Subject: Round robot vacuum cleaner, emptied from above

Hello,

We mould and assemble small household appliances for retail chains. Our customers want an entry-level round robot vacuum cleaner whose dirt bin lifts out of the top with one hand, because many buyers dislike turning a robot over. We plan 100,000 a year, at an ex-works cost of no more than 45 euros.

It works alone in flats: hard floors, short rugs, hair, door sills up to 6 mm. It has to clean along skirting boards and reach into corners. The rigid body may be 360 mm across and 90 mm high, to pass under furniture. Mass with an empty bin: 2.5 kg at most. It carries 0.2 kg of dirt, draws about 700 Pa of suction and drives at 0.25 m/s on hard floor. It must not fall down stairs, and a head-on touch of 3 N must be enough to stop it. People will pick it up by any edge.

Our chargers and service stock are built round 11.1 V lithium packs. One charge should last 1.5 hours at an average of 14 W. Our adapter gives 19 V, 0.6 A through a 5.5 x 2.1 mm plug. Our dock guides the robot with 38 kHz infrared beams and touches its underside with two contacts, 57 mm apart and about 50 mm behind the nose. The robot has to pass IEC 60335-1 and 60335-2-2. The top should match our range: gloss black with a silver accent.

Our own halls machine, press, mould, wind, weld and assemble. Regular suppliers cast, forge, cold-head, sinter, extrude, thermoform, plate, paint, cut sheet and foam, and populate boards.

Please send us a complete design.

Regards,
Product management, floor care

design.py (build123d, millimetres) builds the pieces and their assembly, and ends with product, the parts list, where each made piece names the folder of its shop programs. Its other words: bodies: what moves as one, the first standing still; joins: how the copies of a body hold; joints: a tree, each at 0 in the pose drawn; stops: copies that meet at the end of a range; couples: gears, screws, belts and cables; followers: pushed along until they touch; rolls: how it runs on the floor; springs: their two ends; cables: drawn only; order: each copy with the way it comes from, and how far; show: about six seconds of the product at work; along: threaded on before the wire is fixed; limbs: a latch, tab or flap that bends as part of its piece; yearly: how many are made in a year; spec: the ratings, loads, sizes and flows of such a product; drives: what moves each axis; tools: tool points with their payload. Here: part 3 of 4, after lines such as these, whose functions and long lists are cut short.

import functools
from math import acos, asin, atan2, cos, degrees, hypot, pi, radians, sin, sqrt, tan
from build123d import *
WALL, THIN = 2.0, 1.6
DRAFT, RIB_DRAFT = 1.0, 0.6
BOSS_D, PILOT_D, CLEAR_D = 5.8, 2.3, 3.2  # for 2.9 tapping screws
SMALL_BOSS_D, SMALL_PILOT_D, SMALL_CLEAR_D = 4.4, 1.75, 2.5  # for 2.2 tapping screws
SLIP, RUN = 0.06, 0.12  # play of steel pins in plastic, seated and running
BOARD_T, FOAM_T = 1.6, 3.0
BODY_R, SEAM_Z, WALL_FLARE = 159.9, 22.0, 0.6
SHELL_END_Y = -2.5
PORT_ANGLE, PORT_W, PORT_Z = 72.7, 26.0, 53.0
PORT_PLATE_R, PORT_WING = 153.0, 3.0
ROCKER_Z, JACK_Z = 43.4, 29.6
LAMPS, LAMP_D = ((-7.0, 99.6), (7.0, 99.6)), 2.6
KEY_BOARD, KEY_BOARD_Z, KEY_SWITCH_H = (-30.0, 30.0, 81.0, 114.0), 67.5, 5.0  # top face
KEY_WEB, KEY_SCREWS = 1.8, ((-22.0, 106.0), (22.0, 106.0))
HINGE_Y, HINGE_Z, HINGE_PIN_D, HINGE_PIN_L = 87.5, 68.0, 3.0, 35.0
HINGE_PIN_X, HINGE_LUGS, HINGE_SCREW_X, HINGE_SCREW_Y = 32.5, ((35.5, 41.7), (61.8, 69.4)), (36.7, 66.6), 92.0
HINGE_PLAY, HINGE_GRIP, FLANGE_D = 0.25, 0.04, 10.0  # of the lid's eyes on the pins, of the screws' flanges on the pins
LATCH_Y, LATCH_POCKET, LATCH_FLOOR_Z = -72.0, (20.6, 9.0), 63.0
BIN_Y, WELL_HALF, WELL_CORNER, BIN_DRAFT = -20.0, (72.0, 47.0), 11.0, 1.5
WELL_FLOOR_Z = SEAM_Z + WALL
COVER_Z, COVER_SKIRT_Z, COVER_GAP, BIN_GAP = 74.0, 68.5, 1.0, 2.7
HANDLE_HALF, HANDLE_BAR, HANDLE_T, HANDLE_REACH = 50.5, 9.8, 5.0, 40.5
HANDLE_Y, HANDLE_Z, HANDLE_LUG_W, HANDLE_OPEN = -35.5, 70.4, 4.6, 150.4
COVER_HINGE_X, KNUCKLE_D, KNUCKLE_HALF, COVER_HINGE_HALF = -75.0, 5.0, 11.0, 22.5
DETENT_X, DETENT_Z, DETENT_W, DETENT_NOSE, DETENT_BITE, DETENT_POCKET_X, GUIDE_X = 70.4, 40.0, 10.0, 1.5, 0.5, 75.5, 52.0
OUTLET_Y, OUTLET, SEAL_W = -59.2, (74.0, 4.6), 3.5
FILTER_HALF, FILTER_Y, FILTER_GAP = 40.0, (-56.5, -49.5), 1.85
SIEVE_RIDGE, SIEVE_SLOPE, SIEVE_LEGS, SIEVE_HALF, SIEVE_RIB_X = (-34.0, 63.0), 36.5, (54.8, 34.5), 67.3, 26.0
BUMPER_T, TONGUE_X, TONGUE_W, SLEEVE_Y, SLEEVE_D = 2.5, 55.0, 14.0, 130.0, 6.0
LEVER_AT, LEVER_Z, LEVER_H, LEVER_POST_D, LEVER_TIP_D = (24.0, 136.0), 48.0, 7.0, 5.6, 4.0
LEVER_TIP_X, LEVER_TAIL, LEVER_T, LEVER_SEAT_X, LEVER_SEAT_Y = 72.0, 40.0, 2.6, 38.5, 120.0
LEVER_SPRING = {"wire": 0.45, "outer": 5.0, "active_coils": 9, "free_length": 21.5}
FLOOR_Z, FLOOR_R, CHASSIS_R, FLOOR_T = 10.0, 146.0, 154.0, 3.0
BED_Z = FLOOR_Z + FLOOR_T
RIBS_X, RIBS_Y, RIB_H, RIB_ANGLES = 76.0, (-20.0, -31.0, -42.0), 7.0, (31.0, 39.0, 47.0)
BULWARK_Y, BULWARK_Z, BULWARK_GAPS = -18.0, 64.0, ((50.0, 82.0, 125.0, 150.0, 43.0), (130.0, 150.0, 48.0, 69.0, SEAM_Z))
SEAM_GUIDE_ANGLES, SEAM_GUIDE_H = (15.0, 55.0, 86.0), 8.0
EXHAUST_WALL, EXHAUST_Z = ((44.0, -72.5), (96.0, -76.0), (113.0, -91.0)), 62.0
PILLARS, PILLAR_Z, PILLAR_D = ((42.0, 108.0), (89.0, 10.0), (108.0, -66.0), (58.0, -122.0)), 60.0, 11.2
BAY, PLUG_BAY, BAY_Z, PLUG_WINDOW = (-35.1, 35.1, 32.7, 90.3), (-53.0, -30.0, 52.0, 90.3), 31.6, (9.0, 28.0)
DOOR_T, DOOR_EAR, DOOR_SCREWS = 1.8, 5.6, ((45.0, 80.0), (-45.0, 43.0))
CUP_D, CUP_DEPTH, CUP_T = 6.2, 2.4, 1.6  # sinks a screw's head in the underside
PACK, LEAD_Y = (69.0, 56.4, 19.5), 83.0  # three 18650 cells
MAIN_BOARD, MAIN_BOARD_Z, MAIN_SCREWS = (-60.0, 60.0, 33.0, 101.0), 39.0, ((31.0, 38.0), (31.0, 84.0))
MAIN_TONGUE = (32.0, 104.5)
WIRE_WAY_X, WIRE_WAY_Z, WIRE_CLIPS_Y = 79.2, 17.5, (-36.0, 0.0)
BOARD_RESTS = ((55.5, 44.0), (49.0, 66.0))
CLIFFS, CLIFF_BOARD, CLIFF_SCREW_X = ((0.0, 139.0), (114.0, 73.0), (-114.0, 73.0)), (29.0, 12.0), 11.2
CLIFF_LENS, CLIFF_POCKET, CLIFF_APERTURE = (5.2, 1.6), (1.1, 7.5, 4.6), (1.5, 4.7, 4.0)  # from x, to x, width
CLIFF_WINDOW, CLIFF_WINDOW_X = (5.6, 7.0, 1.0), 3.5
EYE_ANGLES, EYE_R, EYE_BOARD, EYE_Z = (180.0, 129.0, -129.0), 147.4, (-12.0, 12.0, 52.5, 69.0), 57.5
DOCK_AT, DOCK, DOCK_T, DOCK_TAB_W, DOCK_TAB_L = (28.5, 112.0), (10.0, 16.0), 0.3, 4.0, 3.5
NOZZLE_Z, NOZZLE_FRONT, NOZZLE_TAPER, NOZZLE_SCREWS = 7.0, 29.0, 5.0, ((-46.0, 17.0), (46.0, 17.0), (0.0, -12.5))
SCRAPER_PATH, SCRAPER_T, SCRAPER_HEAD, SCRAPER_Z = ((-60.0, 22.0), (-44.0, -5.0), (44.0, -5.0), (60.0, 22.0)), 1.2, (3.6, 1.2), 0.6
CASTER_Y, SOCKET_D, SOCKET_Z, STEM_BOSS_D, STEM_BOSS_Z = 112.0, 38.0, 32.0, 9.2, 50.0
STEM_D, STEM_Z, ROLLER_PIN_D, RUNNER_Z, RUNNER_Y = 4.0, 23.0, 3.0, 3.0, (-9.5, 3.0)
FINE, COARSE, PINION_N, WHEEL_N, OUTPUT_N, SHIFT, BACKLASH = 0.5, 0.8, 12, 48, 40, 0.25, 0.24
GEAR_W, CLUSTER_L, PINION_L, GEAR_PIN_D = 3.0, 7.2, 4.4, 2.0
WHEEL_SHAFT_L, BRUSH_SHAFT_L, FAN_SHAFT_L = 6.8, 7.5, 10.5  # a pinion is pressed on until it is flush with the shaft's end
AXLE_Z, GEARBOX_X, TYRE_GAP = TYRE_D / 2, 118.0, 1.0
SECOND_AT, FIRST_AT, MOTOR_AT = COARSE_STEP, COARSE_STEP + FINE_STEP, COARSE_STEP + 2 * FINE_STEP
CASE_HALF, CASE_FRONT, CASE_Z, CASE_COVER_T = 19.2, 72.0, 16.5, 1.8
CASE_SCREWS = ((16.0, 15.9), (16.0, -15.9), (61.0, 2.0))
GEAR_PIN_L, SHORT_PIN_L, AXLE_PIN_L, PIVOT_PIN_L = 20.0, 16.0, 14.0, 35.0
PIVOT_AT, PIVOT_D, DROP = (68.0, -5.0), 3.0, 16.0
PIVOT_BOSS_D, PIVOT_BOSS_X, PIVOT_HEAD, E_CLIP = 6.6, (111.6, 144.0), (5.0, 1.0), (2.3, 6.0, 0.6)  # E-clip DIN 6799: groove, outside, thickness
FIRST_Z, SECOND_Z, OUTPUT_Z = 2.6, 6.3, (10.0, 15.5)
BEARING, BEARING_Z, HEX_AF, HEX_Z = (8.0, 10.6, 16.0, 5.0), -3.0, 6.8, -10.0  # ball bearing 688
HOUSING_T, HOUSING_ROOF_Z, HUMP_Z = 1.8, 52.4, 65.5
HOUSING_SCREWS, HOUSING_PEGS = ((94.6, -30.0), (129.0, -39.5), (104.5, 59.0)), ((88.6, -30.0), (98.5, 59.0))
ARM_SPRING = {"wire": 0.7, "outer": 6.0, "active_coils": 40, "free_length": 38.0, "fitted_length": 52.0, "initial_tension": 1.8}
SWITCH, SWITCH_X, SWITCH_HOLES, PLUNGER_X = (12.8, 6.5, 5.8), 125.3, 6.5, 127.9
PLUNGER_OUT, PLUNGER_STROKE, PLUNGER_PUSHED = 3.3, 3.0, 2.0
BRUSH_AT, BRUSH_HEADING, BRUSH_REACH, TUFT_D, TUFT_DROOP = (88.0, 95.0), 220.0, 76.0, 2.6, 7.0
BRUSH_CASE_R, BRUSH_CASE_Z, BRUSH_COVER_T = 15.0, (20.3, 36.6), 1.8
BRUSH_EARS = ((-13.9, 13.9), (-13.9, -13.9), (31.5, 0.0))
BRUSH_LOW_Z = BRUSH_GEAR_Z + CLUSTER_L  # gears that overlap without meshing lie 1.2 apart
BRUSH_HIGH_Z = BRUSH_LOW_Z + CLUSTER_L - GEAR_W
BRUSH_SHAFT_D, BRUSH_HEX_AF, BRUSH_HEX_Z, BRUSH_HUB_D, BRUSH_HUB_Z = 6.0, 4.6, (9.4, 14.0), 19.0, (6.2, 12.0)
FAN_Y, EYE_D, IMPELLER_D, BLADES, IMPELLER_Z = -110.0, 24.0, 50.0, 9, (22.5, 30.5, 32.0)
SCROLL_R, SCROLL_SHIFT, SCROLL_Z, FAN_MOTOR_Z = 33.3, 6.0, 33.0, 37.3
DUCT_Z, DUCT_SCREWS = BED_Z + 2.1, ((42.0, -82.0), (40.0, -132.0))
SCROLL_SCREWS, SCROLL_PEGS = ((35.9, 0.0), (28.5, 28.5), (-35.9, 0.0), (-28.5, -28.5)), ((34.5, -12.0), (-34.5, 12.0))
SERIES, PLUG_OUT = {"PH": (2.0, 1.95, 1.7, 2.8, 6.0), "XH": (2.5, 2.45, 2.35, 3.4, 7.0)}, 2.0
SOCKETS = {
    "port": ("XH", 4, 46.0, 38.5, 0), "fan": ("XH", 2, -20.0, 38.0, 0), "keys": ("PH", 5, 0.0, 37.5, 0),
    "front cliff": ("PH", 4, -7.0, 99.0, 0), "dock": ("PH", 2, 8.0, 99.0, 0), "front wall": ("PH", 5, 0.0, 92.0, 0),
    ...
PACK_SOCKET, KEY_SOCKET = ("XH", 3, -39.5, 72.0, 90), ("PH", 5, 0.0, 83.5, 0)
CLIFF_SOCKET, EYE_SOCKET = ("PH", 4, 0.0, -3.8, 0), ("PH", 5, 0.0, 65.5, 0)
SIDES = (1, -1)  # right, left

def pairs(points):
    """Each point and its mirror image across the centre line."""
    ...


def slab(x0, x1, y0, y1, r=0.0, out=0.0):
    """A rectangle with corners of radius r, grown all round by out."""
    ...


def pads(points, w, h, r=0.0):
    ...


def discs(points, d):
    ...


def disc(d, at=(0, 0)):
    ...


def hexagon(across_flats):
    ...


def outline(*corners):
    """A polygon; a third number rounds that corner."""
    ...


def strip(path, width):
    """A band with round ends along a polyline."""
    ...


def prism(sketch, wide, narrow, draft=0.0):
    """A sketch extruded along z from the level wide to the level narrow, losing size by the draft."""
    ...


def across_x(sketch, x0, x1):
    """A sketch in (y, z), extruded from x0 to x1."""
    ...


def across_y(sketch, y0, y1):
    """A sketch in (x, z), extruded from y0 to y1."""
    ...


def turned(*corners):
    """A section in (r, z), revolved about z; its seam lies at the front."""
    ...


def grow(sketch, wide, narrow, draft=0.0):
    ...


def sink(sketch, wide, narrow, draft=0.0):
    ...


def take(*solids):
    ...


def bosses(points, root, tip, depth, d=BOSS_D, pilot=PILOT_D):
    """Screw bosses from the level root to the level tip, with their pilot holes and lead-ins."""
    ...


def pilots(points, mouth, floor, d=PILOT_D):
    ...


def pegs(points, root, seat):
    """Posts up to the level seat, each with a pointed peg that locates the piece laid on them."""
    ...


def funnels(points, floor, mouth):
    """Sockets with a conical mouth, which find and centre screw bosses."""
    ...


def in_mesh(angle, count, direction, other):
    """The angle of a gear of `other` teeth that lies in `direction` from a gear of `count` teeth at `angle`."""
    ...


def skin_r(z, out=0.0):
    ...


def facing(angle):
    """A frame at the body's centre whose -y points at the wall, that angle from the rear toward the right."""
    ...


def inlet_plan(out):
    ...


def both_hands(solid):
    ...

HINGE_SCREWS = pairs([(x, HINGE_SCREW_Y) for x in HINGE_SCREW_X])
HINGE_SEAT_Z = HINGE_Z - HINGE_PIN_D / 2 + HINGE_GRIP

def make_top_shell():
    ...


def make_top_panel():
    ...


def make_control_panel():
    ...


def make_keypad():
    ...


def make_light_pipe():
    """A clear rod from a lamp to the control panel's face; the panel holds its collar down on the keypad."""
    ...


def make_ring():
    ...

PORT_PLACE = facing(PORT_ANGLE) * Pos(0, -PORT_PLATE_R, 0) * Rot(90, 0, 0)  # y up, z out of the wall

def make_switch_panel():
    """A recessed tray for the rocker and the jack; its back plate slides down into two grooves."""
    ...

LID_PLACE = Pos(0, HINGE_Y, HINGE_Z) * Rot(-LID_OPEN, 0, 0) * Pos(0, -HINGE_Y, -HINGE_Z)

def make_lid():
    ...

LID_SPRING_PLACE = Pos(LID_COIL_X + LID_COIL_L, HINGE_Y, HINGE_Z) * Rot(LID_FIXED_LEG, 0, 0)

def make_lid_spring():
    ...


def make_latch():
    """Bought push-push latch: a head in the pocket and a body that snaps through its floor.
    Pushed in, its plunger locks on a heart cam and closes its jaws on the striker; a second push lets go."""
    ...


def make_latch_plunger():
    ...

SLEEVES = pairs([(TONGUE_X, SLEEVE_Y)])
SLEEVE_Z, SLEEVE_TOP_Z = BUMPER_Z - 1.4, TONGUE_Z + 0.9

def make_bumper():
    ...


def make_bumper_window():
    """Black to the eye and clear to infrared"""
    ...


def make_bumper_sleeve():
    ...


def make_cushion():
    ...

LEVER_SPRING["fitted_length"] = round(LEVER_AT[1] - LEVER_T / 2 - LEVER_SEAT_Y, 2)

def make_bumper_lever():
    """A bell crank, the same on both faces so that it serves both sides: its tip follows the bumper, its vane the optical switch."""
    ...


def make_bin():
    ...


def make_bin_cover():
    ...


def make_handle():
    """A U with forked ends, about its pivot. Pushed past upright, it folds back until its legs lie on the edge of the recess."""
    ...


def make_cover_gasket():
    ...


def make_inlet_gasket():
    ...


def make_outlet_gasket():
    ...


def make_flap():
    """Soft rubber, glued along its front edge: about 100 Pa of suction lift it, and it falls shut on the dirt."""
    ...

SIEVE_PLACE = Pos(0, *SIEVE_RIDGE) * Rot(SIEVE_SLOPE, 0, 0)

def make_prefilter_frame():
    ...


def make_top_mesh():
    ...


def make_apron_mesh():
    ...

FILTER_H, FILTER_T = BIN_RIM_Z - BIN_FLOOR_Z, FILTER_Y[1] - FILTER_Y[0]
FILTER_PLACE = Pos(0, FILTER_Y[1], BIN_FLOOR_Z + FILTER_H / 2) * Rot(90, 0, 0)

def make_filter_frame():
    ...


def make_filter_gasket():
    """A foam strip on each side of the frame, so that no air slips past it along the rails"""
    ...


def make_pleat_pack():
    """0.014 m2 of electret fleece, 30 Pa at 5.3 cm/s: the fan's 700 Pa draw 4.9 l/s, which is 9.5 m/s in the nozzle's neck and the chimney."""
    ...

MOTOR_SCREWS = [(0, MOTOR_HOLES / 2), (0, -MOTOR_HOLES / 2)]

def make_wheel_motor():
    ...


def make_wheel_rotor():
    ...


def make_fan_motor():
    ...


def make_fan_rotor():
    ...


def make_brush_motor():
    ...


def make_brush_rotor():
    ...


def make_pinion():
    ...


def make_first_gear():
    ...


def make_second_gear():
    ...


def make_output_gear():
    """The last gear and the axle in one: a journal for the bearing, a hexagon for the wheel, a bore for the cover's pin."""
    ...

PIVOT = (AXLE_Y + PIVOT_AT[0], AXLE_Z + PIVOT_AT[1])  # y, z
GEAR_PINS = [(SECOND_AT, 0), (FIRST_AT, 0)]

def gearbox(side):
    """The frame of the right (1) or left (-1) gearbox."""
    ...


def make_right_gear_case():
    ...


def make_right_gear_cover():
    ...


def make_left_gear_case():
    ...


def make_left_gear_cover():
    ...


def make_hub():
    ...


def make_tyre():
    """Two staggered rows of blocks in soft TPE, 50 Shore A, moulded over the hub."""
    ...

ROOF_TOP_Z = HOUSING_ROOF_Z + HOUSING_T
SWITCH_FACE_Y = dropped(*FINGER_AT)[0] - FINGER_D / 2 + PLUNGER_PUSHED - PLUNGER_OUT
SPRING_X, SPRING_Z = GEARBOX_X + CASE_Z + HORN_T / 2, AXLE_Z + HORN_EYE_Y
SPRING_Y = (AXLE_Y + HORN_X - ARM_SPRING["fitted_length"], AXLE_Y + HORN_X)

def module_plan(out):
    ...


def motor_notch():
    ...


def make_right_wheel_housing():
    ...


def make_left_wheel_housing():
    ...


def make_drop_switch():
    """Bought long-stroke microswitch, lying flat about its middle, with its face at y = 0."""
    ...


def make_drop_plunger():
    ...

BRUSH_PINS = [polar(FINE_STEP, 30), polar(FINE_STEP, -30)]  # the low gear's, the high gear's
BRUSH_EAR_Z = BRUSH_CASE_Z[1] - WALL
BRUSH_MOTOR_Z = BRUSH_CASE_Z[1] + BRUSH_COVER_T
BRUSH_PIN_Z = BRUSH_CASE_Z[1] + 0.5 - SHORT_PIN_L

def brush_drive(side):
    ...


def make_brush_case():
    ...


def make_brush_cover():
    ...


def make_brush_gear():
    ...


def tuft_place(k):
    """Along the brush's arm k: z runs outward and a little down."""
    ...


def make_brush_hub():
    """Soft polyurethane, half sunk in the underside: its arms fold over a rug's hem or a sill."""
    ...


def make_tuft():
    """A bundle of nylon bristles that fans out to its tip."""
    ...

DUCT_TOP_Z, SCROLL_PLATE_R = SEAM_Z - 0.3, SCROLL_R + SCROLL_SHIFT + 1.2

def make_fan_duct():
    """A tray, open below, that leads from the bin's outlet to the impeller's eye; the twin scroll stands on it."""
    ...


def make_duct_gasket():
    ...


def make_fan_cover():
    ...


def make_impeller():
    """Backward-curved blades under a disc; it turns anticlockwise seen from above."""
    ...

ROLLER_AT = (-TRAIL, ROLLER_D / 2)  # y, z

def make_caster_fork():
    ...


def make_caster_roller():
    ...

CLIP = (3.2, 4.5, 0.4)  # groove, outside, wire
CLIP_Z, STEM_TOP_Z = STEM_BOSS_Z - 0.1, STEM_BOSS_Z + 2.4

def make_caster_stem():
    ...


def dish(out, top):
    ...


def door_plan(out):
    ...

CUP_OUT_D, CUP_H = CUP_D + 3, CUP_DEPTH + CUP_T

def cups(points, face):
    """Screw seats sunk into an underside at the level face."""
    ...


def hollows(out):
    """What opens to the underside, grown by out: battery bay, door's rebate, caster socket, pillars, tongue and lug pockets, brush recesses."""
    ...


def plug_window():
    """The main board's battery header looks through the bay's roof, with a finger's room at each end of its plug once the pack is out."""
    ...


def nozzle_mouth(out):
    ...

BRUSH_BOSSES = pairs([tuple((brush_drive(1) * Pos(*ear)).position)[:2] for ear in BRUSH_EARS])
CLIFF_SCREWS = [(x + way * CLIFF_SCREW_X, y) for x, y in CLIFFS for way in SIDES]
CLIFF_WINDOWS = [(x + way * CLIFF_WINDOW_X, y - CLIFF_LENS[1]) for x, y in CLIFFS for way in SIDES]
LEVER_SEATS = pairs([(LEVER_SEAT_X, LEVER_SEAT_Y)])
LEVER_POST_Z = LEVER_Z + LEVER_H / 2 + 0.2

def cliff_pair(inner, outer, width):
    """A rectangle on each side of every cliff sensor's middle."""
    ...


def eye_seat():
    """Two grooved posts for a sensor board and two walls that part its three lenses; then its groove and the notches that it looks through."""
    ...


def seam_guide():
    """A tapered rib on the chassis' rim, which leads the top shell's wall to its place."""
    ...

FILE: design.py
def make_chassis():
    with BuildPart() as chassis:
        add(dish(0, SEAM_Z))
        grow(disc(2 * skin_r(SEAM_Z)) & slab(-200, 200, -200, SHELL_END_Y), SEAM_Z - WALL, SEAM_Z)
        take(dish(-FLOOR_T, SEAM_Z))
        # ribs on the floor
        grid = pads([(0, y) for y in RIBS_Y], 2 * RIBS_X, THIN) + [
            slab(x - THIN / 2, x + THIN / 2, rear, front)
            for x, rear, front in ((RIBS_X, -74.5, 12), (-RIBS_X, -74.5, 12), (26, RIBS_Y[-1], RIBS_Y[0]), (-26, RIBS_Y[-1], RIBS_Y[0]))
        ]
        grow(grid, BED_Z, BED_Z + RIB_H, RIB_DRAFT)
        spoke = prism(slab(-THIN / 2, THIN / 2, -CHASSIS_R, -CHASSIS_R + 32), FLOOR_Z + 1, BED_Z + RIB_H, RIB_DRAFT) & dish(-1, SEAM_Z)
        add([facing(side * angle) * spoke for side in SIDES for angle in RIB_ANGLES])
        # the wall behind the bumper, open for the levers and the wheel housings
        wall = turned(
            (CHASSIS_R - FLOOR_T + 0.1, SEAM_Z), (CHASSIS_R, SEAM_Z), (CHASSIS_R - 0.45, BULWARK_Z), (CHASSIS_R - FLOOR_T + 0.55, BULWARK_Z)
        )
        gaps = [gap for *plan, sill in BULWARK_GAPS for gap in both_hands(prism(slab(*plan), BULWARK_Z, sill, DRAFT))]
        add((wall & prism(slab(-BODY_R, BODY_R, BULWARK_Y, BODY_R), SEAM_Z, BULWARK_Z, DRAFT)) - gaps)
        seat, cuts = eye_seat()
        add([facing(angle) * seat for angle in EYE_ANGLES])
        take(*[facing(angle) * cut for angle in EYE_ANGLES for cut in cuts])
        add([facing(side * angle) * seam_guide() for side in SIDES for angle in SEAM_GUIDE_ANGLES])
        # forks that hold the wires beside the well
        grow(pads(pairs([(WIRE_WAY_X + way * 1.9, y) for way in SIDES for y in WIRE_CLIPS_Y]), 1.8, 4), BED_Z, WIRE_WAY_Z + 7, RIB_DRAFT)
        # walls that lead the exhaust to the vents
        for side in SIDES:
            grow(strip([(side * x, y) for x, y in EXHAUST_WALL], 2.4), BED_Z, EXHAUST_Z, RIB_DRAFT)
        # battery bay, caster socket, tongue pockets and pillars; each pillar's cup centres a boss of the top shell
        add(hollows(WALL))
        grow(slab(-10, 10, BAY[3] + 1, BAY[3] + 5), BED_Z, BAY_Z + WALL, DRAFT)
        grow(discs(pairs(PILLARS), PILLAR_D - 1.1), PILLAR_Z - 2, PILLAR_Z + 1.5, RIB_DRAFT)
        grow(disc(STEM_BOSS_D, (0, CASTER_Y)), SOCKET_Z + WALL, STEM_BOSS_Z, DRAFT)
        grow(discs(DOOR_SCREWS, BOSS_D + 0.2), BED_Z, SEAM_Z + 2.2, RIB_DRAFT)
        grow(discs(SLEEVES, BOSS_D + 0.2), SEAM_Z, SEAM_Z + 9.7, RIB_DRAFT)
        take(*hollows(0), plug_window())
        funnels(pairs(PILLARS), PILLAR_Z - 1, PILLAR_Z + 1.5)
        sink(discs(pairs(PILLARS), CLEAR_D), SOCKET_Z, PILLAR_Z)
        r = (STEM_D + RUN) / 2
        take(
            Pos(0, CASTER_Y) * turned(
                (0, SOCKET_Z), (r + 0.4, SOCKET_Z), (r, SOCKET_Z + 0.6), (r, STEM_BOSS_Z - 0.4), (r + 0.4, STEM_BOSS_Z), (0, STEM_BOSS_Z)
            )
        )
        # seats for the bumper's sleeves; their screws and the door's come from below
        sink(discs(SLEEVES, SLEEVE_D + 0.1), SEAM_Z - WALL, SLEEVE_TOP_Z)
        pilots(SLEEVES, SLEEVE_TOP_Z, SEAM_Z + 8.2)
        pilots(DOOR_SCREWS, FLOOR_Z + CUP_H, SEAM_Z + 0.8)
        # wheel openings with their curbs and bosses
        curb = prism(module_plan(HOUSING_T + 0.1), FLOOR_Z + 1, SEAM_Z, RIB_DRAFT) & dish(-1, SEAM_Z + 1)
        add(both_hands(curb))
        take(*both_hands(prism(module_plan(0), SEAM_Z, FLOOR_Z - 1, RIB_DRAFT)), *both_hands(motor_notch()))
        bosses(pairs(HOUSING_SCREWS), BED_Z, SEAM_Z, 10)
        pegs(pairs(HOUSING_PEGS), BED_Z, SEAM_Z)
        # nozzle, fan duct, side brushes
        sink(inlet_plan(SEAL_W + 0.4), FLOOR_Z, BED_Z)
        sink(discs(pairs([BRUSH_AT]), BRUSH_SHAFT_D + 4.4), FLOOR_Z, BED_Z + WALL)
        grow(discs(NOZZLE_SCREWS, BOSS_D + 0.2), BED_Z, BED_Z + 8.1, RIB_DRAFT)
        sink(discs(NOZZLE_SCREWS, CUP_OUT_D + 0.3), FLOOR_Z, NOZZLE_Z + CUP_H)
        pilots(NOZZLE_SCREWS, NOZZLE_Z + CUP_H, BED_Z + 6.7)
        bosses(pairs(DUCT_SCREWS), BED_Z, DUCT_TOP_Z - WALL, 8.4)
        add(prism(discs(BRUSH_BOSSES, BOSS_D + 0.4), BED_Z, BRUSH_EAR_Z, RIB_DRAFT) & dish(-1, BRUSH_EAR_Z + 1))
        pilots(BRUSH_BOSSES, BRUSH_EAR_Z, BED_Z + 3)
        # cliff sensors: emitter and receiver each have a pocket that the board closes, and a window of their own;
        # the apertures lie inward of the lenses, so that their fields cross at the floor and part below it
        (w, d, t), (_, reach, width) = CLIFF_WINDOW, CLIFF_POCKET
        shrouds = pads([(x, y - CLIFF_LENS[1]) for x, y in CLIFFS], 2 * (reach + THIN), width + 2 * THIN, 1.5)
        grow(shrouds + slab(-6, 6, CASTER_Y + SOCKET_D / 2 + 1, CLIFFS[0][1] - width), BED_Z, SEAM_Z, RIB_DRAFT)
        bosses(CLIFF_SCREWS, BED_Z, SEAM_Z, 9, SMALL_BOSS_D, SMALL_PILOT_D)
        sink(cliff_pair(*CLIFF_POCKET), SEAM_Z, BED_Z, RIB_DRAFT)
        sink(cliff_pair(*CLIFF_APERTURE), FLOOR_Z, BED_Z)
        sink(pads(CLIFF_WINDOWS, w + 0.3, d + 0.3, 1), FLOOR_Z, FLOOR_Z + t)
        # slits for the dock plates' tabs
        sink(pads([(x, y + way * (DOCK[1] / 2 - 0.5)) for x, y in pairs([DOCK_AT]) for way in SIDES], DOCK_TAB_W + 0.2, 1.2), FLOOR_Z, BED_Z)
        # main board: four bosses on the bay, four rests beside it
        bosses(pairs(MAIN_SCREWS), BAY_Z + WALL, MAIN_BOARD_Z, 5.8, SMALL_BOSS_D, SMALL_PILOT_D)
        add(prism(pads(pairs(BOARD_RESTS), 5, 1.9) + pads(pairs(BOARD_RESTS), 1.9, 5), BED_Z, MAIN_BOARD_Z, RIB_DRAFT) - hollows(0)[1])
        # posts for the bumper levers, and cradles for their springs
        grow(discs(pairs([LEVER_AT]), LEVER_POST_D + 2.2), BED_Z, LEVER_Z - LEVER_H / 2, RIB_DRAFT)
        grow(discs(pairs([LEVER_AT]), LEVER_POST_D + 0.05), LEVER_Z - LEVER_H / 2, LEVER_POST_Z, RIB_DRAFT)
        pilots(pairs([LEVER_AT]), LEVER_POST_Z, LEVER_Z - 7)
        sink(discs(pairs([LEVER_AT]), 4.6), FLOOR_Z, LEVER_Z - 8.5, RIB_DRAFT)
        cradle = LEVER_Z - LEVER_SPRING["outer"] / 2 - 0.1
        grow(pads([(x, y + 1.2) for x, y in LEVER_SEATS], 9.4, 6.4, 0.8), BED_Z, LEVER_Z + 3, RIB_DRAFT)
        sink(pads([(x, y + 4) for x, y in LEVER_SEATS], LEVER_SPRING["outer"] + 0.5, 8.06), LEVER_Z + 3, cradle, RIB_DRAFT)
        sink(pads([(x, y + 1.2) for x, y in LEVER_SEATS], 6.2, 3.2, 0.5), FLOOR_Z, cradle - WALL, RIB_DRAFT)
        # two grooved posts for the switch panel
        wing = PORT_W / 2 + PORT_WING
        posts = pads(pairs([(wing - 0.1, -PORT_PLATE_R + 1.3)]), 4.6, 8.4)
        add(
            facing(PORT_ANGLE) * prism(posts, FLOOR_Z + 1, ROCKER_Z + 4, RIB_DRAFT) & (dish(-1, SEAM_Z) + prism(disc(2 * BODY_R), SEAM_Z - 1, PORT_Z))
        )
        take(facing(PORT_ANGLE) * prism(slab(-wing, wing, -PORT_PLATE_R - THIN, -PORT_PLATE_R, out=0.35), ROCKER_Z + 4, SEAM_Z, RIB_DRAFT))
    return chassis.part


def make_nozzle():
    width, height = SCRAPER_HEAD
    with BuildPart() as nozzle:
        plate = outline((-69, NOZZLE_FRONT, 4), (-48, -10, 6), (48, -10, 6), (69, NOZZLE_FRONT, 4)) + disc(CUP_OUT_D + 0.6, NOZZLE_SCREWS[2])
        grow(plate, NOZZLE_Z, FLOOR_Z)
        cups(NOZZLE_SCREWS, NOZZLE_Z)
        # a ramp lets the front edge ride over a rug's hem
        take(across_x(outline((NOZZLE_FRONT - 4, NOZZLE_Z), (NOZZLE_FRONT, NOZZLE_Z), (NOZZLE_FRONT, FLOOR_Z - 1)), -80, 80))
        # the neck rises through the well's floor and carries the bin's seal
        grow(inlet_plan(SEAL_W + 0.3), NOZZLE_Z, WELL_FLOOR_Z, DRAFT)
        sink(nozzle_mouth(0), NOZZLE_Z, WELL_FLOOR_Z, NOZZLE_TAPER)
        sink(strip(SCRAPER_PATH, SCRAPER_T + 0.2), NOZZLE_Z, FLOOR_Z)
        sink(strip(SCRAPER_PATH, width + 0.3), FLOOR_Z, FLOOR_Z - height)
    return nozzle.part


def make_scraper():
    width, height = SCRAPER_HEAD
    with BuildPart() as scraper:
        grow(strip(SCRAPER_PATH, width), FLOOR_Z, FLOOR_Z - height)
        grow(strip(SCRAPER_PATH, SCRAPER_T), FLOOR_Z - height, SCRAPER_Z, DRAFT)
    return scraper.part


def make_battery_door():
    with BuildPart() as door:
        grow(door_plan(0), FLOOR_Z, FLOOR_Z + DOOR_T)
        cups(DOOR_SCREWS, FLOOR_Z)
    return door.part


def make_battery():
    """Three 18650 cells and their protection board in a shrink sleeve."""
    length, width, height = PACK
    with BuildPart() as pack:
        add(across_x(pads([(0, height / 2)], width, height, 9), -length / 2, length / 2))
    return pack.part


def dock_plate(bent):
    """The plate with its tabs straight, or bent over on the chassis' floor; z = 0 bears on the underside."""
    (w, length), t, over = DOCK, DOCK_T, BED_Z - FLOOR_Z
    y, r = length / 2 - 1.1 + t / 2, 1.5 * t
    half = [
        (y, -t / 2), (y, over + t / 2), (y - DOCK_TAB_L, over + t / 2)
    ] if bent else [(y, -t / 2), (y, over + t / 2 + DOCK_TAB_L - (2 - pi / 2) * r)]
    with BuildPart() as plate:
        with BuildSketch(Plane.YZ):
            with BuildLine():
                FilletPolyline(*[(-a, b) for a, b in half[::-1]], *half, radius=r)
            trace(line_width=t)
        extrude(amount=DOCK_TAB_W / 2, both=True)
        grow(pads([(0, 0)], w, 2 * (y - r) - 1, 1), -t, 0)
    return plate.part


def make_dock_plate():
    return dock_plate(True)


def make_cliff_window():
    """Black to daylight and clear to infrared."""
    with BuildPart() as window:
        grow(pads([(0, 0)], *CLIFF_WINDOW[:2], 1), 0, CLIFF_WINDOW[2])
    return window.part


# Boards, bare


def board(plan):
    with BuildPart() as card:
        grow(plan, 0, BOARD_T)
    return card.part


def make_main_board():
    (_, half, rear, front), (tongue, tip) = MAIN_BOARD, MAIN_TONGUE
    side = [(half, rear, 3), (half, front, 3), (tongue, front, 1), (tongue, tip, 2)]
    return board(outline(*side, *[(-x, y, r) for x, y, r in side[::-1]]) - discs(pairs(MAIN_SCREWS), SMALL_CLEAR_D))


def make_key_board():
    return board(slab(*KEY_BOARD, 2) - discs(KEY_SCREWS, SMALL_CLEAR_D))


def make_cliff_board():
    return board(pads([(0, 0)], *CLIFF_BOARD, 1) - discs(pairs([(CLIFF_SCREW_X, 0)]), SMALL_CLEAR_D))


def make_sensor_board():
    return board(slab(*EYE_BOARD, 1))


# Standard parts

GATE, GATE_AT = (6.4, 13.6, 10.6), (LEVER_AT[0], LEVER_AT[1] - LEVER_TAIL)


def make_optical_switch():
    w, length, height = GATE
    with BuildPart() as gate:
        grow(pads([(0, 0)], w, length), 0, height)
        sink(pads([(0, 0)], w + 1, 5), 2.8, height)
    return gate.part


def connector_name(socket, part):
    return f"{socket[0]}{socket[1]} {part}"


def connector_plan(series, pins, inset):
    """The outline of a header about the middle of its pins; the rib at its back keys the plug."""
    pitch, end, before, behind, _ = SERIES[series]
    half = (pins - 1) * pitch / 2 + end
    return slab(-half, half, -behind, before, out=-inset) - (pads([(0, -behind)], 1.0, 2 * inset + 1) if inset else [])


def header(series, pins):
    height = SERIES[series][-1]
    with BuildPart() as part:
        grow(connector_plan(series, pins, 0), 0, height)
        sink(connector_plan(series, pins, 0.5), 1.5, height)
    return part.part


def plug(series, pins):
    height = SERIES[series][-1]
    with BuildPart() as part:
        grow(connector_plan(series, pins, 0.48), 1.5, height + PLUG_OUT - 0.8)
        grow(connector_plan(series, pins, 0), height + PLUG_OUT - 0.8, height + PLUG_OUT)
    return part.part


def screw(d, length, head, height, point):
    with BuildPart() as part:
        tip = [(0.1 * d, -length), (d / 2, -length + 0.8 * d)] if point else [(0.38 * d, -length), (d / 2, -length + 0.12 * d)]
        add(turned((0, -length), *tip, (d / 2, 0), (head / 2, 0), (head / 2, 0.5 * height), (0.3 * head, height), (0, height)))
        sink(pads([(0, 0)], d, 0.25 * d) + pads([(0, 0)], 0.25 * d, d), height, 0.4 * height)
    return part.part


def make_screw():
    return screw(2.9, 9.5, 5.5, 2.4, True)


def make_long_screw():
    return screw(2.9, 13, 5.5, 2.4, True)


def make_small_screw():
    return screw(2.2, 6.5, 4.2, 1.8, True)


def make_case_screw():
    return screw(2.2, 9.5, 4.2, 1.8, True)


def make_flange_screw():
    with BuildPart() as part:
        add(screw(2.9, 6.5, 5.5, 2.4, True))
        grow(disc(FLANGE_D), 0, 0.8)
    return part.part


def make_motor_screw():
    return screw(3, 5, 5.6, 2.4, False)


def make_brush_motor_screw():
    return screw(2, 4, 4, 1.6, False)


def dowel(d, length):
    with BuildPart() as pin:
        add(turned((0, 0), (0.4 * d, 0), (d / 2, 0.1 * d), (d / 2, length - 0.1 * d), (0.4 * d, length), (0, length)))
    return pin.part


E_CLIP_AT = PIVOT_BOSS_X[1] - PIVOT_BOSS_X[0] + 0.15  # from the pin's head


def make_pivot_pin():
    """A headed pin with a groove for its E-clip; its shank points to -z."""
    r, (head, height), groove, end = PIVOT_D / 2, PIVOT_HEAD, E_CLIP[0] / 2, -E_CLIP_AT - E_CLIP[2] - 0.05
    with BuildPart() as pin:
        add(turned(
            (0, height), (head / 2, height), (head / 2, 0), (r, 0), (r, -E_CLIP_AT), (groove, -E_CLIP_AT), (groove, end), (r, end),
            (r, -PIVOT_PIN_L + 0.5), (r - 0.5, -PIVOT_PIN_L), (0, -PIVOT_PIN_L)
        ))
    return pin.part


def make_e_clip():
    groove, outer, t = E_CLIP
    with BuildPart() as clip:
        grow(disc(outer) - disc(groove) - outline((0, -0.97), (1.3, -0.97), (4, -2.4), (4, 2.4), (1.3, 0.97), (0, 0.97)), 0, t)
    return clip.part


def tube(inner, outer, length):
    with BuildPart() as ring:
        grow(disc(outer) - disc(inner), 0, length)
    return ring.part


def make_arm_spring():
    """Close-wound tension spring between the eyes of housing and horn; each hook reaches 1.5 further, into its eye"""
    return tube(ARM_SPRING["outer"] - 2 * ARM_SPRING["wire"], ARM_SPRING["outer"], ARM_SPRING["fitted_length"])


def make_lever_spring():
    return tube(LEVER_SPRING["outer"] - 2 * LEVER_SPRING["wire"], LEVER_SPRING["outer"], LEVER_SPRING["fitted_length"])


def make_clip():
    _, outer, wire = CLIP
    with BuildPart() as clip:
        revolve(Plane.XZ * disc(wire, ((outer - wire) / 2, wire / 2)), Axis.Z, 300)
    return clip.part


def make_rocker():
    with BuildPart() as rocker:
        grow(pads([(0, 0)], 19, 12.7), 0, -11)
        grow(pads([(0, 0)], 21, 15), 0, 2)
        add(across_y(outline((-8.3, 2), (8.3, 2), (8.3, 5.1), (0, 3.1), (-8.3, 2.4)), -5, 5))
        grow(pads(pairs([(3.5, 0)]), 0.8, 4.8), -11, -17.1)
    return rocker.part


def make_jack():
    with BuildPart() as jack:
        add(turned((0, -13), (3.25, -13), (3.25, -8), (4, -8), (4, 0), (5, 0), (5, 2), (2.85, 2), (2.85, -7), (1, -7), (1, 0), (0, 0)))
    return jack.part


def make_jack_nut():
    with BuildPart() as nut:
        grow(hexagon(13) - disc(8), 0, 4)
    return nut.part


# Places

FLIP, Along_screw_X, Along_screw_Y = Rot(180, 0, 0), Rot(0, 90, 0), Rot(-90, 0, 0)
FAN, CASTER = Pos(0, FAN_Y), Pos(0, CASTER_Y)
SECOND_ANGLE = in_mesh(0, OUTPUT_N, 0, PINION_N)
FIRST_ANGLE = in_mesh(SECOND_ANGLE, WHEEL_N, 0, PINION_N)
PINION_ANGLE = in_mesh(FIRST_ANGLE, WHEEL_N, 0, PINION_N)
LOW_ANGLE = in_mesh(0, WHEEL_N, 30, PINION_N)
HIGH_ANGLE = in_mesh(LOW_ANGLE, WHEEL_N, -90, PINION_N)
BRUSH_PINION_ANGLE = in_mesh(HIGH_ANGLE, WHEEL_N, 150, PINION_N)


def in_gearboxes(*places):
    """Places in the right gearbox, then the same in the left."""
    return [gearbox(side) * Pos(x, side * y, z) for side in SIDES for x, y, z in places]

def in_brush_drives(*places):
    return [brush_drive(side) * Pos(*place) for side in SIDES for place in places]


def at(points, z):
    return [Pos(x, y, z) for x, y in points]


def socket_place(socket, board_place, back=False):
    _, _, x, y, angle = socket
    return board_place * Pos(x, y, 0 if back else BOARD_T) * Rot(0, 0, angle) * (FLIP if back else Pos())


MAIN_PLACE, KEY_PLACE, CLIFF_PLACES = Pos(0, 0, MAIN_BOARD_Z), Pos(0, 0, KEY_BOARD_Z - BOARD_T), [
    place * FLIP for place in at(CLIFFS, SEAM_Z + BOARD_T)
]
EYE_PLACES = [facing(angle) * Pos(0, -EYE_R, 0) * Rot(90, 0, 0) for angle in EYE_ANGLES]  # y up, z outward
# Every header: its kind, its place and its board
HEADERS = {name: (socket[:2], socket_place(socket, MAIN_PLACE), "Main board-1") for name, socket in SOCKETS.items()}
HEADERS["battery"] = (PACK_SOCKET[:2], socket_place(PACK_SOCKET, MAIN_PLACE, True), "Main board-1")
HEADERS["key board"] = (KEY_SOCKET[:2], socket_place(KEY_SOCKET, KEY_PLACE, True), "Key board-1")
for n, name in enumerate(("front", "right", "left")):
    HEADERS[f"{name} sensor"] = (CLIFF_SOCKET[:2], socket_place(CLIFF_SOCKET, CLIFF_PLACES[n], True), f"Cliff board-{n + 1}")
    HEADERS[f"{name} eye"] = (EYE_SOCKET[:2], socket_place(EYE_SOCKET, EYE_PLACES[n], True), f"Sensor board-{n + 1}")
KINDS = sorted({kind for kind, _, _ in HEADERS.values()})


def headers_of(*kind):
    return [place for its_kind, place, _ in HEADERS.values() if its_kind == kind]


def drop_switch_place(side):
    return Pos(side * SWITCH_X, SWITCH_FACE_Y, ROOF_TOP_Z + SWITCH[2] / 2) * Rot(0, 90 - side * 90, 0)


if __name__ == "__main__":
    wheel_motor, wheel_rotor, brush_motor, brush_rotor = make_wheel_motor(), make_wheel_rotor(), make_brush_motor(), make_brush_rotor()
    pinion, first_gear, second_gear = make_pinion(), make_first_gear(), make_second_gear()
    output_gear, brush_gear = make_output_gear(), make_brush_gear()
    hub, tyre, arm_spring, drop_switch, drop_plunger = make_hub(), make_tyre(), make_arm_spring(), make_drop_switch(), make_drop_plunger()
    brush_case, brush_cover, brush_hub, tuft = make_brush_case(), make_brush_cover(), make_brush_hub(), make_tuft()
    lever, lever_spring, gate = make_bumper_lever(), make_lever_spring(), make_optical_switch()
    dock, window, cliff_board, filter_gasket = make_dock_plate(), make_cliff_window(), make_cliff_board(), make_filter_gasket()
    usual_screw, long_screw, small_screw = make_screw(), make_long_screw(), make_small_screw()
    gearbox_screw, flange_screw = make_case_screw(), make_flange_screw()
    motor_screw, brush_motor_screw, sleeve = make_motor_screw(), make_brush_motor_screw(), make_bumper_sleeve()
    inner_ring, outer_ring = tube(BEARING[0], BEARING[1], BEARING[3]), tube(BEARING[1] + 0.1, BEARING[2], BEARING[3])
    gear_pin, short_pin = dowel(GEAR_PIN_D, GEAR_PIN_L), dowel(GEAR_PIN_D, SHORT_PIN_L)
    axle_pin, pivot_pin, hinge_pin = dowel(PIVOT_D, AXLE_PIN_L), make_pivot_pin(), dowel(HINGE_PIN_D, HINGE_PIN_L)
    light_pipe, sensor_board, e_clip = make_light_pipe(), make_sensor_board(), make_e_clip()
    headers, plugs = ({kind: shape(*kind) for kind in KINDS} for shape in (header, plug))
    assembly = Compound(children=[
        Location() * make_chassis(),  # Chassis-1
        Location() * make_top_shell(),  # Top shell-1
        Location() * make_top_panel(),  # Top panel-1
        Location() * make_control_panel(),  # Control panel-1
        Location() * make_ring(),  # Ring-1
        Location() * make_keypad(),  # Keypad-1
        *[place * light_pipe for place in at(LAMPS, 0)],  # Light pipe
        KEY_PLACE * make_key_board(),  # Key board-1
        *[place * FLIP * small_screw for place in at(KEY_SCREWS, KEY_BOARD_Z - BOARD_T)],  # Key board screw
        *[place * FLIP * usual_screw for place in at(pairs(PILLARS), PILLAR_Z - 3)],  # Case screw
        LID_PLACE * make_lid(),  # Lid-1
        *[Pos(side * HINGE_PIN_X, HINGE_Y, HINGE_Z) * Rot(0, side * 90, 0) * hinge_pin for side in SIDES],  # Hinge pin
        *[place * FLIP * flange_screw for place in at(HINGE_SCREWS, HINGE_SEAT_Z)],  # Hinge screw
        LID_SPRING_PLACE * make_lid_spring(),  # Lid spring-1
        Pos(0, LATCH_Y) * make_latch(),  # Latch-1
        Pos(0, LATCH_Y) * make_latch_plunger(),  # Latch plunger-1
        Pos(0, 0, WELL_FLOOR_Z) * make_inlet_gasket(),  # Inlet gasket-1
        Pos(0, 0, WELL_FLOOR_Z) * make_outlet_gasket(),  # Outlet gasket-1
        Location() * make_bin(),  # Bin-1
        Location() * make_bin_cover(),  # Bin cover-1
        Pos(0, 0, COVER_Z - WALL - FOAM_T) * make_cover_gasket(),  # Cover gasket-1
        Pos(COVER_HINGE_X, BIN_Y - COVER_HINGE_HALF, COVER_SKIRT_Z) * Along_screw_Y * dowel(2, 2 * COVER_HINGE_HALF),  # Cover pin-1
        Pos(0, HANDLE_Y, HANDLE_Z) * make_handle(),  # Handle-1
        *[Pos(side * (HANDLE_HALF - HANDLE_BAR), HANDLE_Y, HANDLE_Z) * Rot(0, side * 90, 0) * short_pin for side in SIDES],  # Handle pin
        Location() * make_flap(),  # Flap-1
        SIEVE_PLACE * make_prefilter_frame(),  # Prefilter frame-1
        Pos(0, *SIEVE_RIDGE) * make_top_mesh(),  # Top mesh-1
        SIEVE_PLACE * Rot(0, 0, 180) * Rot(-SIEVE_SLOPE, 0, 0) * make_apron_mesh(),  # Apron mesh-1
        FILTER_PLACE * make_filter_frame(),  # Filter frame-1
        FILTER_PLACE * make_pleat_pack(),  # Pleat pack-1
        *[FILTER_PLACE * Pos(side * (FILTER_HALF - 0.03), 0, FILTER_T / 2) * Rot(0, side * 90, 0) * filter_gasket for side in SIDES],  # Filter gasket
        Location() * make_bumper(),  # Bumper-1
        Location() * make_bumper_window(),  # Bumper window-1
        Location() * make_cushion(),  # Cushion-1
        *[place * sleeve for place in at(SLEEVES, 0)],  # Bumper sleeve
        *[place * FLIP * long_screw for place in at(SLEEVES, SLEEVE_Z)],  # Bumper screw
        *[Pos(side * LEVER_AT[0], LEVER_AT[1], LEVER_Z) * Rot(0, 90 - side * 90, 0) * lever for side in SIDES],  # Bumper lever
        *[place * Along_screw_Y * lever_spring for place in at(LEVER_SEATS, LEVER_Z)],  # Lever spring
        *[place * flange_screw for place in at(pairs([LEVER_AT]), LEVER_POST_Z)],  # Lever screw
        Location() * make_right_wheel_housing(),  # Right wheel housing-1
        Location() * make_left_wheel_housing(),  # Left wheel housing-1
        *[place * usual_screw for place in at(pairs(HOUSING_SCREWS), SEAM_Z + WALL)],  # Housing screw
        gearbox(1) * make_right_gear_case(),  # Right gear case-1
        gearbox(-1) * make_left_gear_case(),  # Left gear case-1
        gearbox(1) * make_right_gear_cover(),  # Right gear cover-1
        gearbox(-1) * make_left_gear_cover(),  # Left gear cover-1
        *[place * gearbox_screw for place in in_gearboxes(*[(x, y, CASE_Z + CASE_COVER_T) for x, y in CASE_SCREWS])],  # Gearbox screw
        *[place * wheel_motor for place in in_gearboxes((MOTOR_AT, 0, 0))],  # Wheel motor
        *[place * wheel_rotor for place in in_gearboxes((MOTOR_AT, 0, 0))],  # Wheel rotor
        *[place * motor_screw for place in in_gearboxes(*[(MOTOR_AT, y, WALL) for _, y in MOTOR_SCREWS])],  # Motor screw
        *[place * Rot(0, 0, PINION_ANGLE) * pinion for place in in_gearboxes((MOTOR_AT, 0, WHEEL_SHAFT_L - PINION_L))],  # Pinion
        *[place * Rot(0, 0, FIRST_ANGLE) * first_gear for place in in_gearboxes((FIRST_AT, 0, FIRST_Z))],  # First gear
        *[place * Rot(0, 0, SECOND_ANGLE) * second_gear for place in in_gearboxes((SECOND_AT, 0, SECOND_Z))],  # Second gear
        *[gearbox(side) * output_gear for side in SIDES],  # Output gear
        *[place * gear_pin for place in in_gearboxes(*[(x, y, 0) for x, y in GEAR_PINS])],  # Gear pin
        *[place * axle_pin for place in in_gearboxes((0, 0, GEAR_PIN_L - AXLE_PIN_L))],  # Axle pin
        *[place * inner_ring for place in in_gearboxes((0, 0, BEARING_Z))],  # Bearing inner ring
        *[place * outer_ring for place in in_gearboxes((0, 0, BEARING_Z))],  # Bearing outer ring
        *[gearbox(side) * hub for side in SIDES],  # Hub
        *[gearbox(side) * tyre for side in SIDES],  # Tyre
        *[place * FLIP * usual_screw for place in in_gearboxes((0, 0, HEX_Z - WALL))],  # Wheel screw
        *[place * pivot_pin for place in in_gearboxes((*PIVOT_AT, PIVOT_BOSS_X[1] + 0.05 - GEARBOX_X))],  # Pivot pin
        *[Pos(side * (PIVOT_BOSS_X[1] + 0.03 - E_CLIP_AT), *PIVOT) * Rot(0, 90, 0) * Rot(90 + side * 90, 0, 0) * e_clip for side in SIDES],  # Pivot clip
        *[Pos(side * SPRING_X, SPRING_Y[0], SPRING_Z) * Along_screw_Y * arm_spring for side in SIDES],  # Arm spring
        *[drop_switch_place(side) * drop_switch for side in SIDES],  # Drop switch
        *[drop_switch_place(side) * drop_plunger for side in SIDES],  # Drop plunger
        *[brush_drive(side) * brush_case for side in SIDES],  # Brush case
        *[brush_drive(side) * brush_cover for side in SIDES],  # Brush cover
        *[place * long_screw for place in in_brush_drives(*[(x, y, BRUSH_MOTOR_Z) for x, y in BRUSH_EARS])],  # Brush drive screw
        *[place * FLIP * brush_motor for place in in_brush_drives((0, 0, BRUSH_MOTOR_Z))],  # Brush motor
        *[place * FLIP * brush_rotor for place in in_brush_drives((0, 0, BRUSH_MOTOR_Z))],  # Brush rotor
        *[place * FLIP * brush_motor_screw for place in in_brush_drives(*[(x, y, BRUSH_CASE_Z[1]) for x, y in MOTOR_SCREWS])],  # Brush motor screw
        *[place * Rot(0, 0, BRUSH_PINION_ANGLE) * pinion for place in in_brush_drives((0, 0, BRUSH_MOTOR_Z - BRUSH_SHAFT_L))],  # Pinion
        *[place * Rot(0, 0, HIGH_ANGLE) * FLIP * first_gear for place in in_brush_drives((*BRUSH_PINS[1], BRUSH_HIGH_Z))],  # First gear
        *[place * Rot(0, 0, LOW_ANGLE) * FLIP * first_gear for place in in_brush_drives((*BRUSH_PINS[0], BRUSH_LOW_Z))],  # First gear
        *[brush_drive(side) * brush_gear for side in SIDES],  # Brush gear
        *[place * short_pin for place in in_brush_drives(*[(x, y, BRUSH_PIN_Z) for x, y in BRUSH_PINS])],  # Brush gear pin
        *[brush_drive(side) * brush_hub for side in SIDES],  # Brush hub
        *[brush_drive(side) * tuft_place(k) * tuft for side in SIDES for k in range(3)],  # Tuft
        *[place * FLIP * small_screw for place in in_brush_drives((0, 0, BRUSH_HUB_Z[0] + 1.7))],  # Brush screw
        FAN * make_fan_duct(),  # Fan duct-1
        FAN * Pos(0, 0, BED_Z) * make_duct_gasket(),  # Duct gasket-1
        *[place * usual_screw for place in at(pairs(DUCT_SCREWS), DUCT_TOP_Z)],  # Duct screw
        FAN * make_fan_cover(),  # Fan cover-1
        *[FAN * place * usual_screw for place in at(SCROLL_SCREWS, SCROLL_Z + WALL)],  # Fan screw
        FAN * Pos(0, 0, FAN_MOTOR_Z) * FLIP * make_fan_motor(),  # Fan motor-1
        FAN * Pos(0, 0, FAN_MOTOR_Z) * FLIP * make_fan_rotor(),  # Fan rotor-1
        *[FAN * place * FLIP * motor_screw for place in at(MOTOR_SCREWS, FAN_MOTOR_Z - WALL)],  # Motor screw
        FAN * make_impeller(),  # Impeller-1
        CASTER * make_caster_fork(),  # Caster fork-1
        CASTER * make_caster_stem(),  # Caster stem-1
        CASTER * Pos(0, 0, CLIP_Z) * make_clip(),  # Caster clip-1
        CASTER * Pos(0, *ROLLER_AT) * Along_screw_X * make_caster_roller(),  # Caster roller-1
        CASTER * Pos(-9, *ROLLER_AT) * Along_screw_X * dowel(3, 18),  # Roller pin-1
        Location() * make_nozzle(),  # Nozzle-1
        Location() * make_scraper(),  # Scraper-1
        *[place * FLIP * usual_screw for place in at(NOZZLE_SCREWS, NOZZLE_Z + CUP_DEPTH)],  # Nozzle screw
        Pos(0, (BAY[2] + BAY[3]) / 2, FLOOR_Z + DOOR_T) * make_battery(),  # Battery-1
        Location() * make_battery_door(),  # Battery door-1
        *[place * FLIP * usual_screw for place in at(DOOR_SCREWS, FLOOR_Z + CUP_DEPTH)],  # Door screw
        *[place * dock for place in at(pairs([DOCK_AT]), FLOOR_Z)],  # Dock plate
        *[place * window for place in at(CLIFF_WINDOWS, FLOOR_Z)],  # Cliff window
        *[place * cliff_board for place in CLIFF_PLACES],  # Cliff board
        *[place * small_screw for place in at(CLIFF_SCREWS, SEAM_Z + BOARD_T)],  # Cliff screw
        *[place * sensor_board for place in EYE_PLACES],  # Sensor board
        MAIN_PLACE * make_main_board(),  # Main board-1
        *[place * small_screw for place in at(pairs(MAIN_SCREWS), MAIN_BOARD_Z + BOARD_T)],  # Board screw
        *[place * gate for place in at(pairs([GATE_AT]), MAIN_BOARD_Z + BOARD_T)],  # Optical switch
        *[place * headers["PH", 2] for place in headers_of("PH", 2)],  # PH2 header
        *[place * plugs["PH", 2] for place in headers_of("PH", 2)],  # PH2 plug
        *[place * headers["PH", 4] for place in headers_of("PH", 4)],  # PH4 header
        *[place * plugs["PH", 4] for place in headers_of("PH", 4)],  # PH4 plug
        *[place * headers["PH", 5] for place in headers_of("PH", 5)],  # PH5 header
        *[place * plugs["PH", 5] for place in headers_of("PH", 5)],  # PH5 plug
        *[place * headers["PH", 6] for place in headers_of("PH", 6)],  # PH6 header
        *[place * plugs["PH", 6] for place in headers_of("PH", 6)],  # PH6 plug
        *[place * headers["XH", 2] for place in headers_of("XH", 2)],  # XH2 header
        *[place * plugs["XH", 2] for place in headers_of("XH", 2)],  # XH2 plug
        *[place * headers["XH", 3] for place in headers_of("XH", 3)],  # XH3 header
        *[place * plugs["XH", 3] for place in headers_of("XH", 3)],  # XH3 plug
        *[place * headers["XH", 4] for place in headers_of("XH", 4)],  # XH4 header
        *[place * plugs["XH", 4] for place in headers_of("XH", 4)],  # XH4 plug
        PORT_PLACE * make_switch_panel(),  # Switch panel-1
        PORT_PLACE * Pos(0, ROCKER_Z, THIN) * make_rocker(),  # Rocker-1
        PORT_PLACE * Pos(0, JACK_Z, THIN) * make_jack(),  # Jack-1
        PORT_PLACE * Pos(0, JACK_Z, -4) * make_jack_nut(),  # Jack nut-1
    ])


# The product

UP, DOWN, AHEAD = [0, 0, 1], [0, 0, -1], [0, 1, 0]
X, Y, Z = [1, 0, 0], [0, 1, 0], [0, 0, 1]
HANDS = ((1, "right", 1), (-1, "left", 2))  # side, its word, the number of its copies
BLACK, SATIN, SMOKED, YELLOW, WHITE = "#14151c plastic", "#1b1b1e plastic", "#2b2a2c clear plastic", "#e6c619 plastic", "white plastic"
POM, INFRARED = "acetal (POM)", "#2a0d14 clear plastic"
WHEEL_MOTOR = "DC motor 370, 12 V 1.5 W, 7100 rpm free, stall 8.3 mN m, knurled shaft, with Hall encoder"


def made(name, material, finish, **more):
    return {name: {"folder": name.lower().replace(" ", "_"), "material": material, "finish": finish, **more}}


def bought(what, *names, **more):
    return {name: {"bought": what, **more} for name in names}


def knurled(name, d, length):
    return bought(
        f"steel pin {d} x {length:g}, knurled at one end", name, material="steel", finish="zinc steel",
        grams=round(0.00785 * pi * d * d / 4 * length, 1)
    )


def copies(name, *numbers):
    return [f"{name}-{n}" for n in numbers]


def every(name, count):
    return copies(name, *range(1, count + 1))


def share(name, n, count):
    """The copies of a piece that has `count` on each side, on side number n."""
    return copies(name, *range((n - 1) * count + 1, n * count + 1))


def put(what, way=None, travel=30, **more):
    return {"put": [what] if isinstance(what, str) else what, **({"from": list(way), "travel": travel} if way else {}), **more}


def point(place, *where):
    return list((place * Pos(*where)).position)


def hinge(name, on, where, axis, **more):
    return {"name": name, "type": "hinge", "on": on, "moves": name, "at": list(where), "axis": axis, **more}


def slide(name, on, where, axis, **more):
    return {**hinge(name, on, where, axis, **more), "type": "slide"}


def limb(name, of, low, high, root, axis, angle):
    return {"name": name, "of": of, "box": [list(low), list(high)], "at": list(root), "axis": axis, "range": [0, angle]}


def detent_limb(side, hand):
    low, high = sorted((side * (DETENT_X - DETENT_NOSE - 0.2), side * (DETENT_X + THIN + 0.6)))
    half, root = DETENT_W / 2 + 0.5, (side * (DETENT_X + THIN / 2), BIN_Y, WELL_FLOOR_Z)
    return limb(
        f"{hand} detent", "Top shell-1", (low, BIN_Y - half, WELL_FLOOR_Z + 0.1), (high, BIN_Y + half, DETENT_Z + 4), root, [0, side, 0], DETENT_BEND
    )


def tapped(d, pitch):
    return [{"male": False, "d": d, "pitch": pitch, "from": [x, y, 0], "to": [x, y, -3.5]} for x, y in MOTOR_SCREWS]


def wheel_module(side, hand, n):
    """Bodies, joints, gear pairs, joins and steps of one wheel module."""
    case, cover, housing = (f"{hand.title()} {part}-1" for part in ("gear case", "gear cover", "wheel housing"))
    motor, rotor, pinion, first, second, output, hub, tyre, inner, outer, pivot, switch, plunger, spring = (
        f"{part}-{n}"
        for part in (
            "Wheel motor", "Wheel rotor", "Pinion", "First gear", "Second gear", "Output gear", "Hub", "Tyre", "Bearing inner ring",
            "Bearing outer ring", "Pivot pin", "Drop switch", "Drop plunger", "Arm spring"
        )
    )
    arm, wheel, pins, out, inward = f"{hand} arm", f"{hand} wheel", share("Gear pin", n, 2), [side, 0, 0], [-side, 0, 0]
    gears = [f"{hand} {part}" for part in ("second gear", "first gear", "rotor")]
    return {
        "bodies": {
            arm: [case, cover, motor, outer, f"Axle pin-{n}", *pins, *share("Gearbox screw", n, 3), *share("Motor screw", n, 2)],
            wheel: [output, inner, hub, tyre, f"Wheel screw-{n}"],
            **dict(zip(gears, ([second], [first], [rotor, pinion]))),
            f"{hand} drop switch": [plunger],
        },
        "joints": [
            hinge(arm, "frame", point(gearbox(side), PIVOT_AT[0], side * PIVOT_AT[1], 9), X, range=[0, DROP], lifted=True),
            hinge(wheel, arm, point(gearbox(side), 0, 0, 0), [-1, 0, 0]),
            *[hinge(gear, arm, point(gearbox(side), x, 0, 6), [-1, 0, 0]) for gear, x in zip(gears, (SECOND_AT, FIRST_AT, MOTOR_AT))],
            slide(f"{hand} drop switch", "frame", point(drop_switch_place(side), PLUNGER_X - SWITCH_X, 0, 0), Y, range=[-PLUNGER_STROKE, 0]),
        ],
        "stops": [{"joint": arm, "at": 0, "between": [cover, housing]}, {"joint": arm, "at": DROP, "between": [cover, housing]}],
        "couples": [
            {"follows": gears[0], "drive": wheel, "ratio": -OUTPUT_N / PINION_N, "between": [second, output]},
            {"follows": gears[1], "drive": gears[0], "ratio": -WHEEL_N / PINION_N, "between": [first, second]},
            {"follows": gears[2], "drive": gears[1], "ratio": -WHEEL_N / PINION_N, "between": [pinion, first]},
        ],
        "followers": [{"joint": f"{hand} drop switch", "between": [plunger, cover], "toward": 1}],
        "springs": [{
            "copy": spring, "from": ["frame", [side * SPRING_X, SPRING_Y[0], SPRING_Z]], "to": [arm, [side * SPRING_X, SPRING_Y[1], SPRING_Z]]
        }],
        # On the pack's 11.1 V the motor runs free at 6,570 rpm and stalls at 7.7 mN m: 2.5 mN m at 4,400 rpm, 53:1 at 73 %
        "drives": [{"joint": wheel, "by": [motor, rotor], "rated": 0.097, "peak": 0.3, "speed": 495, "brake": False}],
        "joins": [
            [a, b, "press"] for a, b in ((outer, case), (inner, output), (pinion, rotor))
        ] + [[switch, housing, "glue"], [tyre, hub, "overmould"], [f"Pivot clip-{n}", pivot, "snap"]],
        "order": [
            {"group": wheel, "steps": [put(hub), put(tyre, inward)]},
            {"group": f"{hand} gearbox", "steps": [
                put(case), put([inner, outer], out), put(pins, out), put([motor, rotor], inward), put(share("Motor screw", n, 2), out),
                put(pinion, out),
                put(first, out), put(second, out), put(output, out, 40), put(f"Axle pin-{n}", out), put(cover, out),
                put(share("Gearbox screw", n, 3), out),
                put(f"@{wheel}", inward), put(f"Wheel screw-{n}", inward),
            ]},
            {
                "group": f"{hand} module",
                "steps": [
                    put(housing), put(f"@{hand} gearbox", DOWN, 70), put(pivot, out, 40), put(f"Pivot clip-{n}", UP, 10), put([switch, plunger], UP),
                    put(spring, UP)
                ]
            },
        ],
    }


def side_brush(side, hand, n):
    case, cover, motor, rotor, gear, hub = (
        f"{part}-{n}" for part in ("Brush case", "Brush cover", "Brush motor", "Brush rotor", "Brush gear", "Brush hub")
    )
    pinion, high, low = f"Pinion-{n + 2}", f"First gear-{n + 2}", f"First gear-{n + 4}"
    pins, tufts = share("Brush gear pin", n, 2), share("Tuft", n, 3)
    brush, gears, place, axis = f"{hand} brush", [
        f"{hand} brush {part}" for part in ("low gear", "high gear", "rotor")
    ], brush_drive(side), [0, 0, side]
    return {
        "bodies": {brush: [gear, hub, f"Brush screw-{n}", *tufts], **dict(zip(gears, ([low], [high], [rotor, pinion])))},
        "joints": [
            hinge(brush, "frame", point(place, 0, 0, BRUSH_CASE_Z[0]), axis),
            *[hinge(name, "frame", point(place, *where, BRUSH_LOW_Z), axis) for name, where in zip(gears, (*BRUSH_PINS, (0, 0)))]
        ],
        "couples": [
            {"follows": follows, "drive": drive, "ratio": -WHEEL_N / PINION_N, "between": between}
            for follows, drive, between in zip(gears, (brush, *gears), ([low, gear], [high, low], [pinion, high]))
        ],
        # On the pack's 11.1 V: 0.6 mN m at 8,300 rpm, 64:1 at 73 %
        "drives": [{"joint": brush, "by": [motor, rotor], "rated": 0.028, "peak": 0.08, "speed": 780, "brake": False}],
        "joins": [[pinion, rotor, "press"], *[[hub, tuft, "overmould"] for tuft in tufts]],
        "order": [
            {
                "group": f"{hand} brush motor",
                "steps": [put(cover), put([motor, rotor], UP), put(share("Brush motor screw", n, 2), DOWN), put(pinion, DOWN)]
            },
            {
                "group": f"{hand} brush drive",
                "steps": [put(case), put(pins, UP), put(gear, UP), put(low, UP), put(high, UP), put(f"@{hand} brush motor", UP)]
            },
            {"group": brush, "steps": [put(hub), *[put(tuft, Plane(place * tuft_place(k)).z_dir, 12) for k, tuft in enumerate(tufts)]]},
        ],
    }


def bumper_lever(side, hand, n):
    name, lever, x = f"{hand} lever", f"Bumper lever-{n}", side * LEVER_SEAT_X
    return {
        "bodies": {name: [lever]},
        "joints": [hinge(name, "frame", (side * LEVER_AT[0], LEVER_AT[1], LEVER_Z), [0, 0, side], range=[-4.5, 0])],
        "followers": [{"joint": name, "between": [lever, "Bumper-1"], "toward": 1}],
        "springs": [{
            "copy": f"Lever spring-{n}", "from": ["frame", [x, LEVER_SEAT_Y, LEVER_Z]],
            "to": [name, [x, LEVER_SEAT_Y + LEVER_SPRING["fitted_length"], LEVER_Z]]
        }],
    }


UNITS = [unit(*hand) for unit in (wheel_module, side_brush, bumper_lever) for hand in HANDS]


def of_units(key):
    return [item for unit in UNITS for item in unit.get(key, [])]
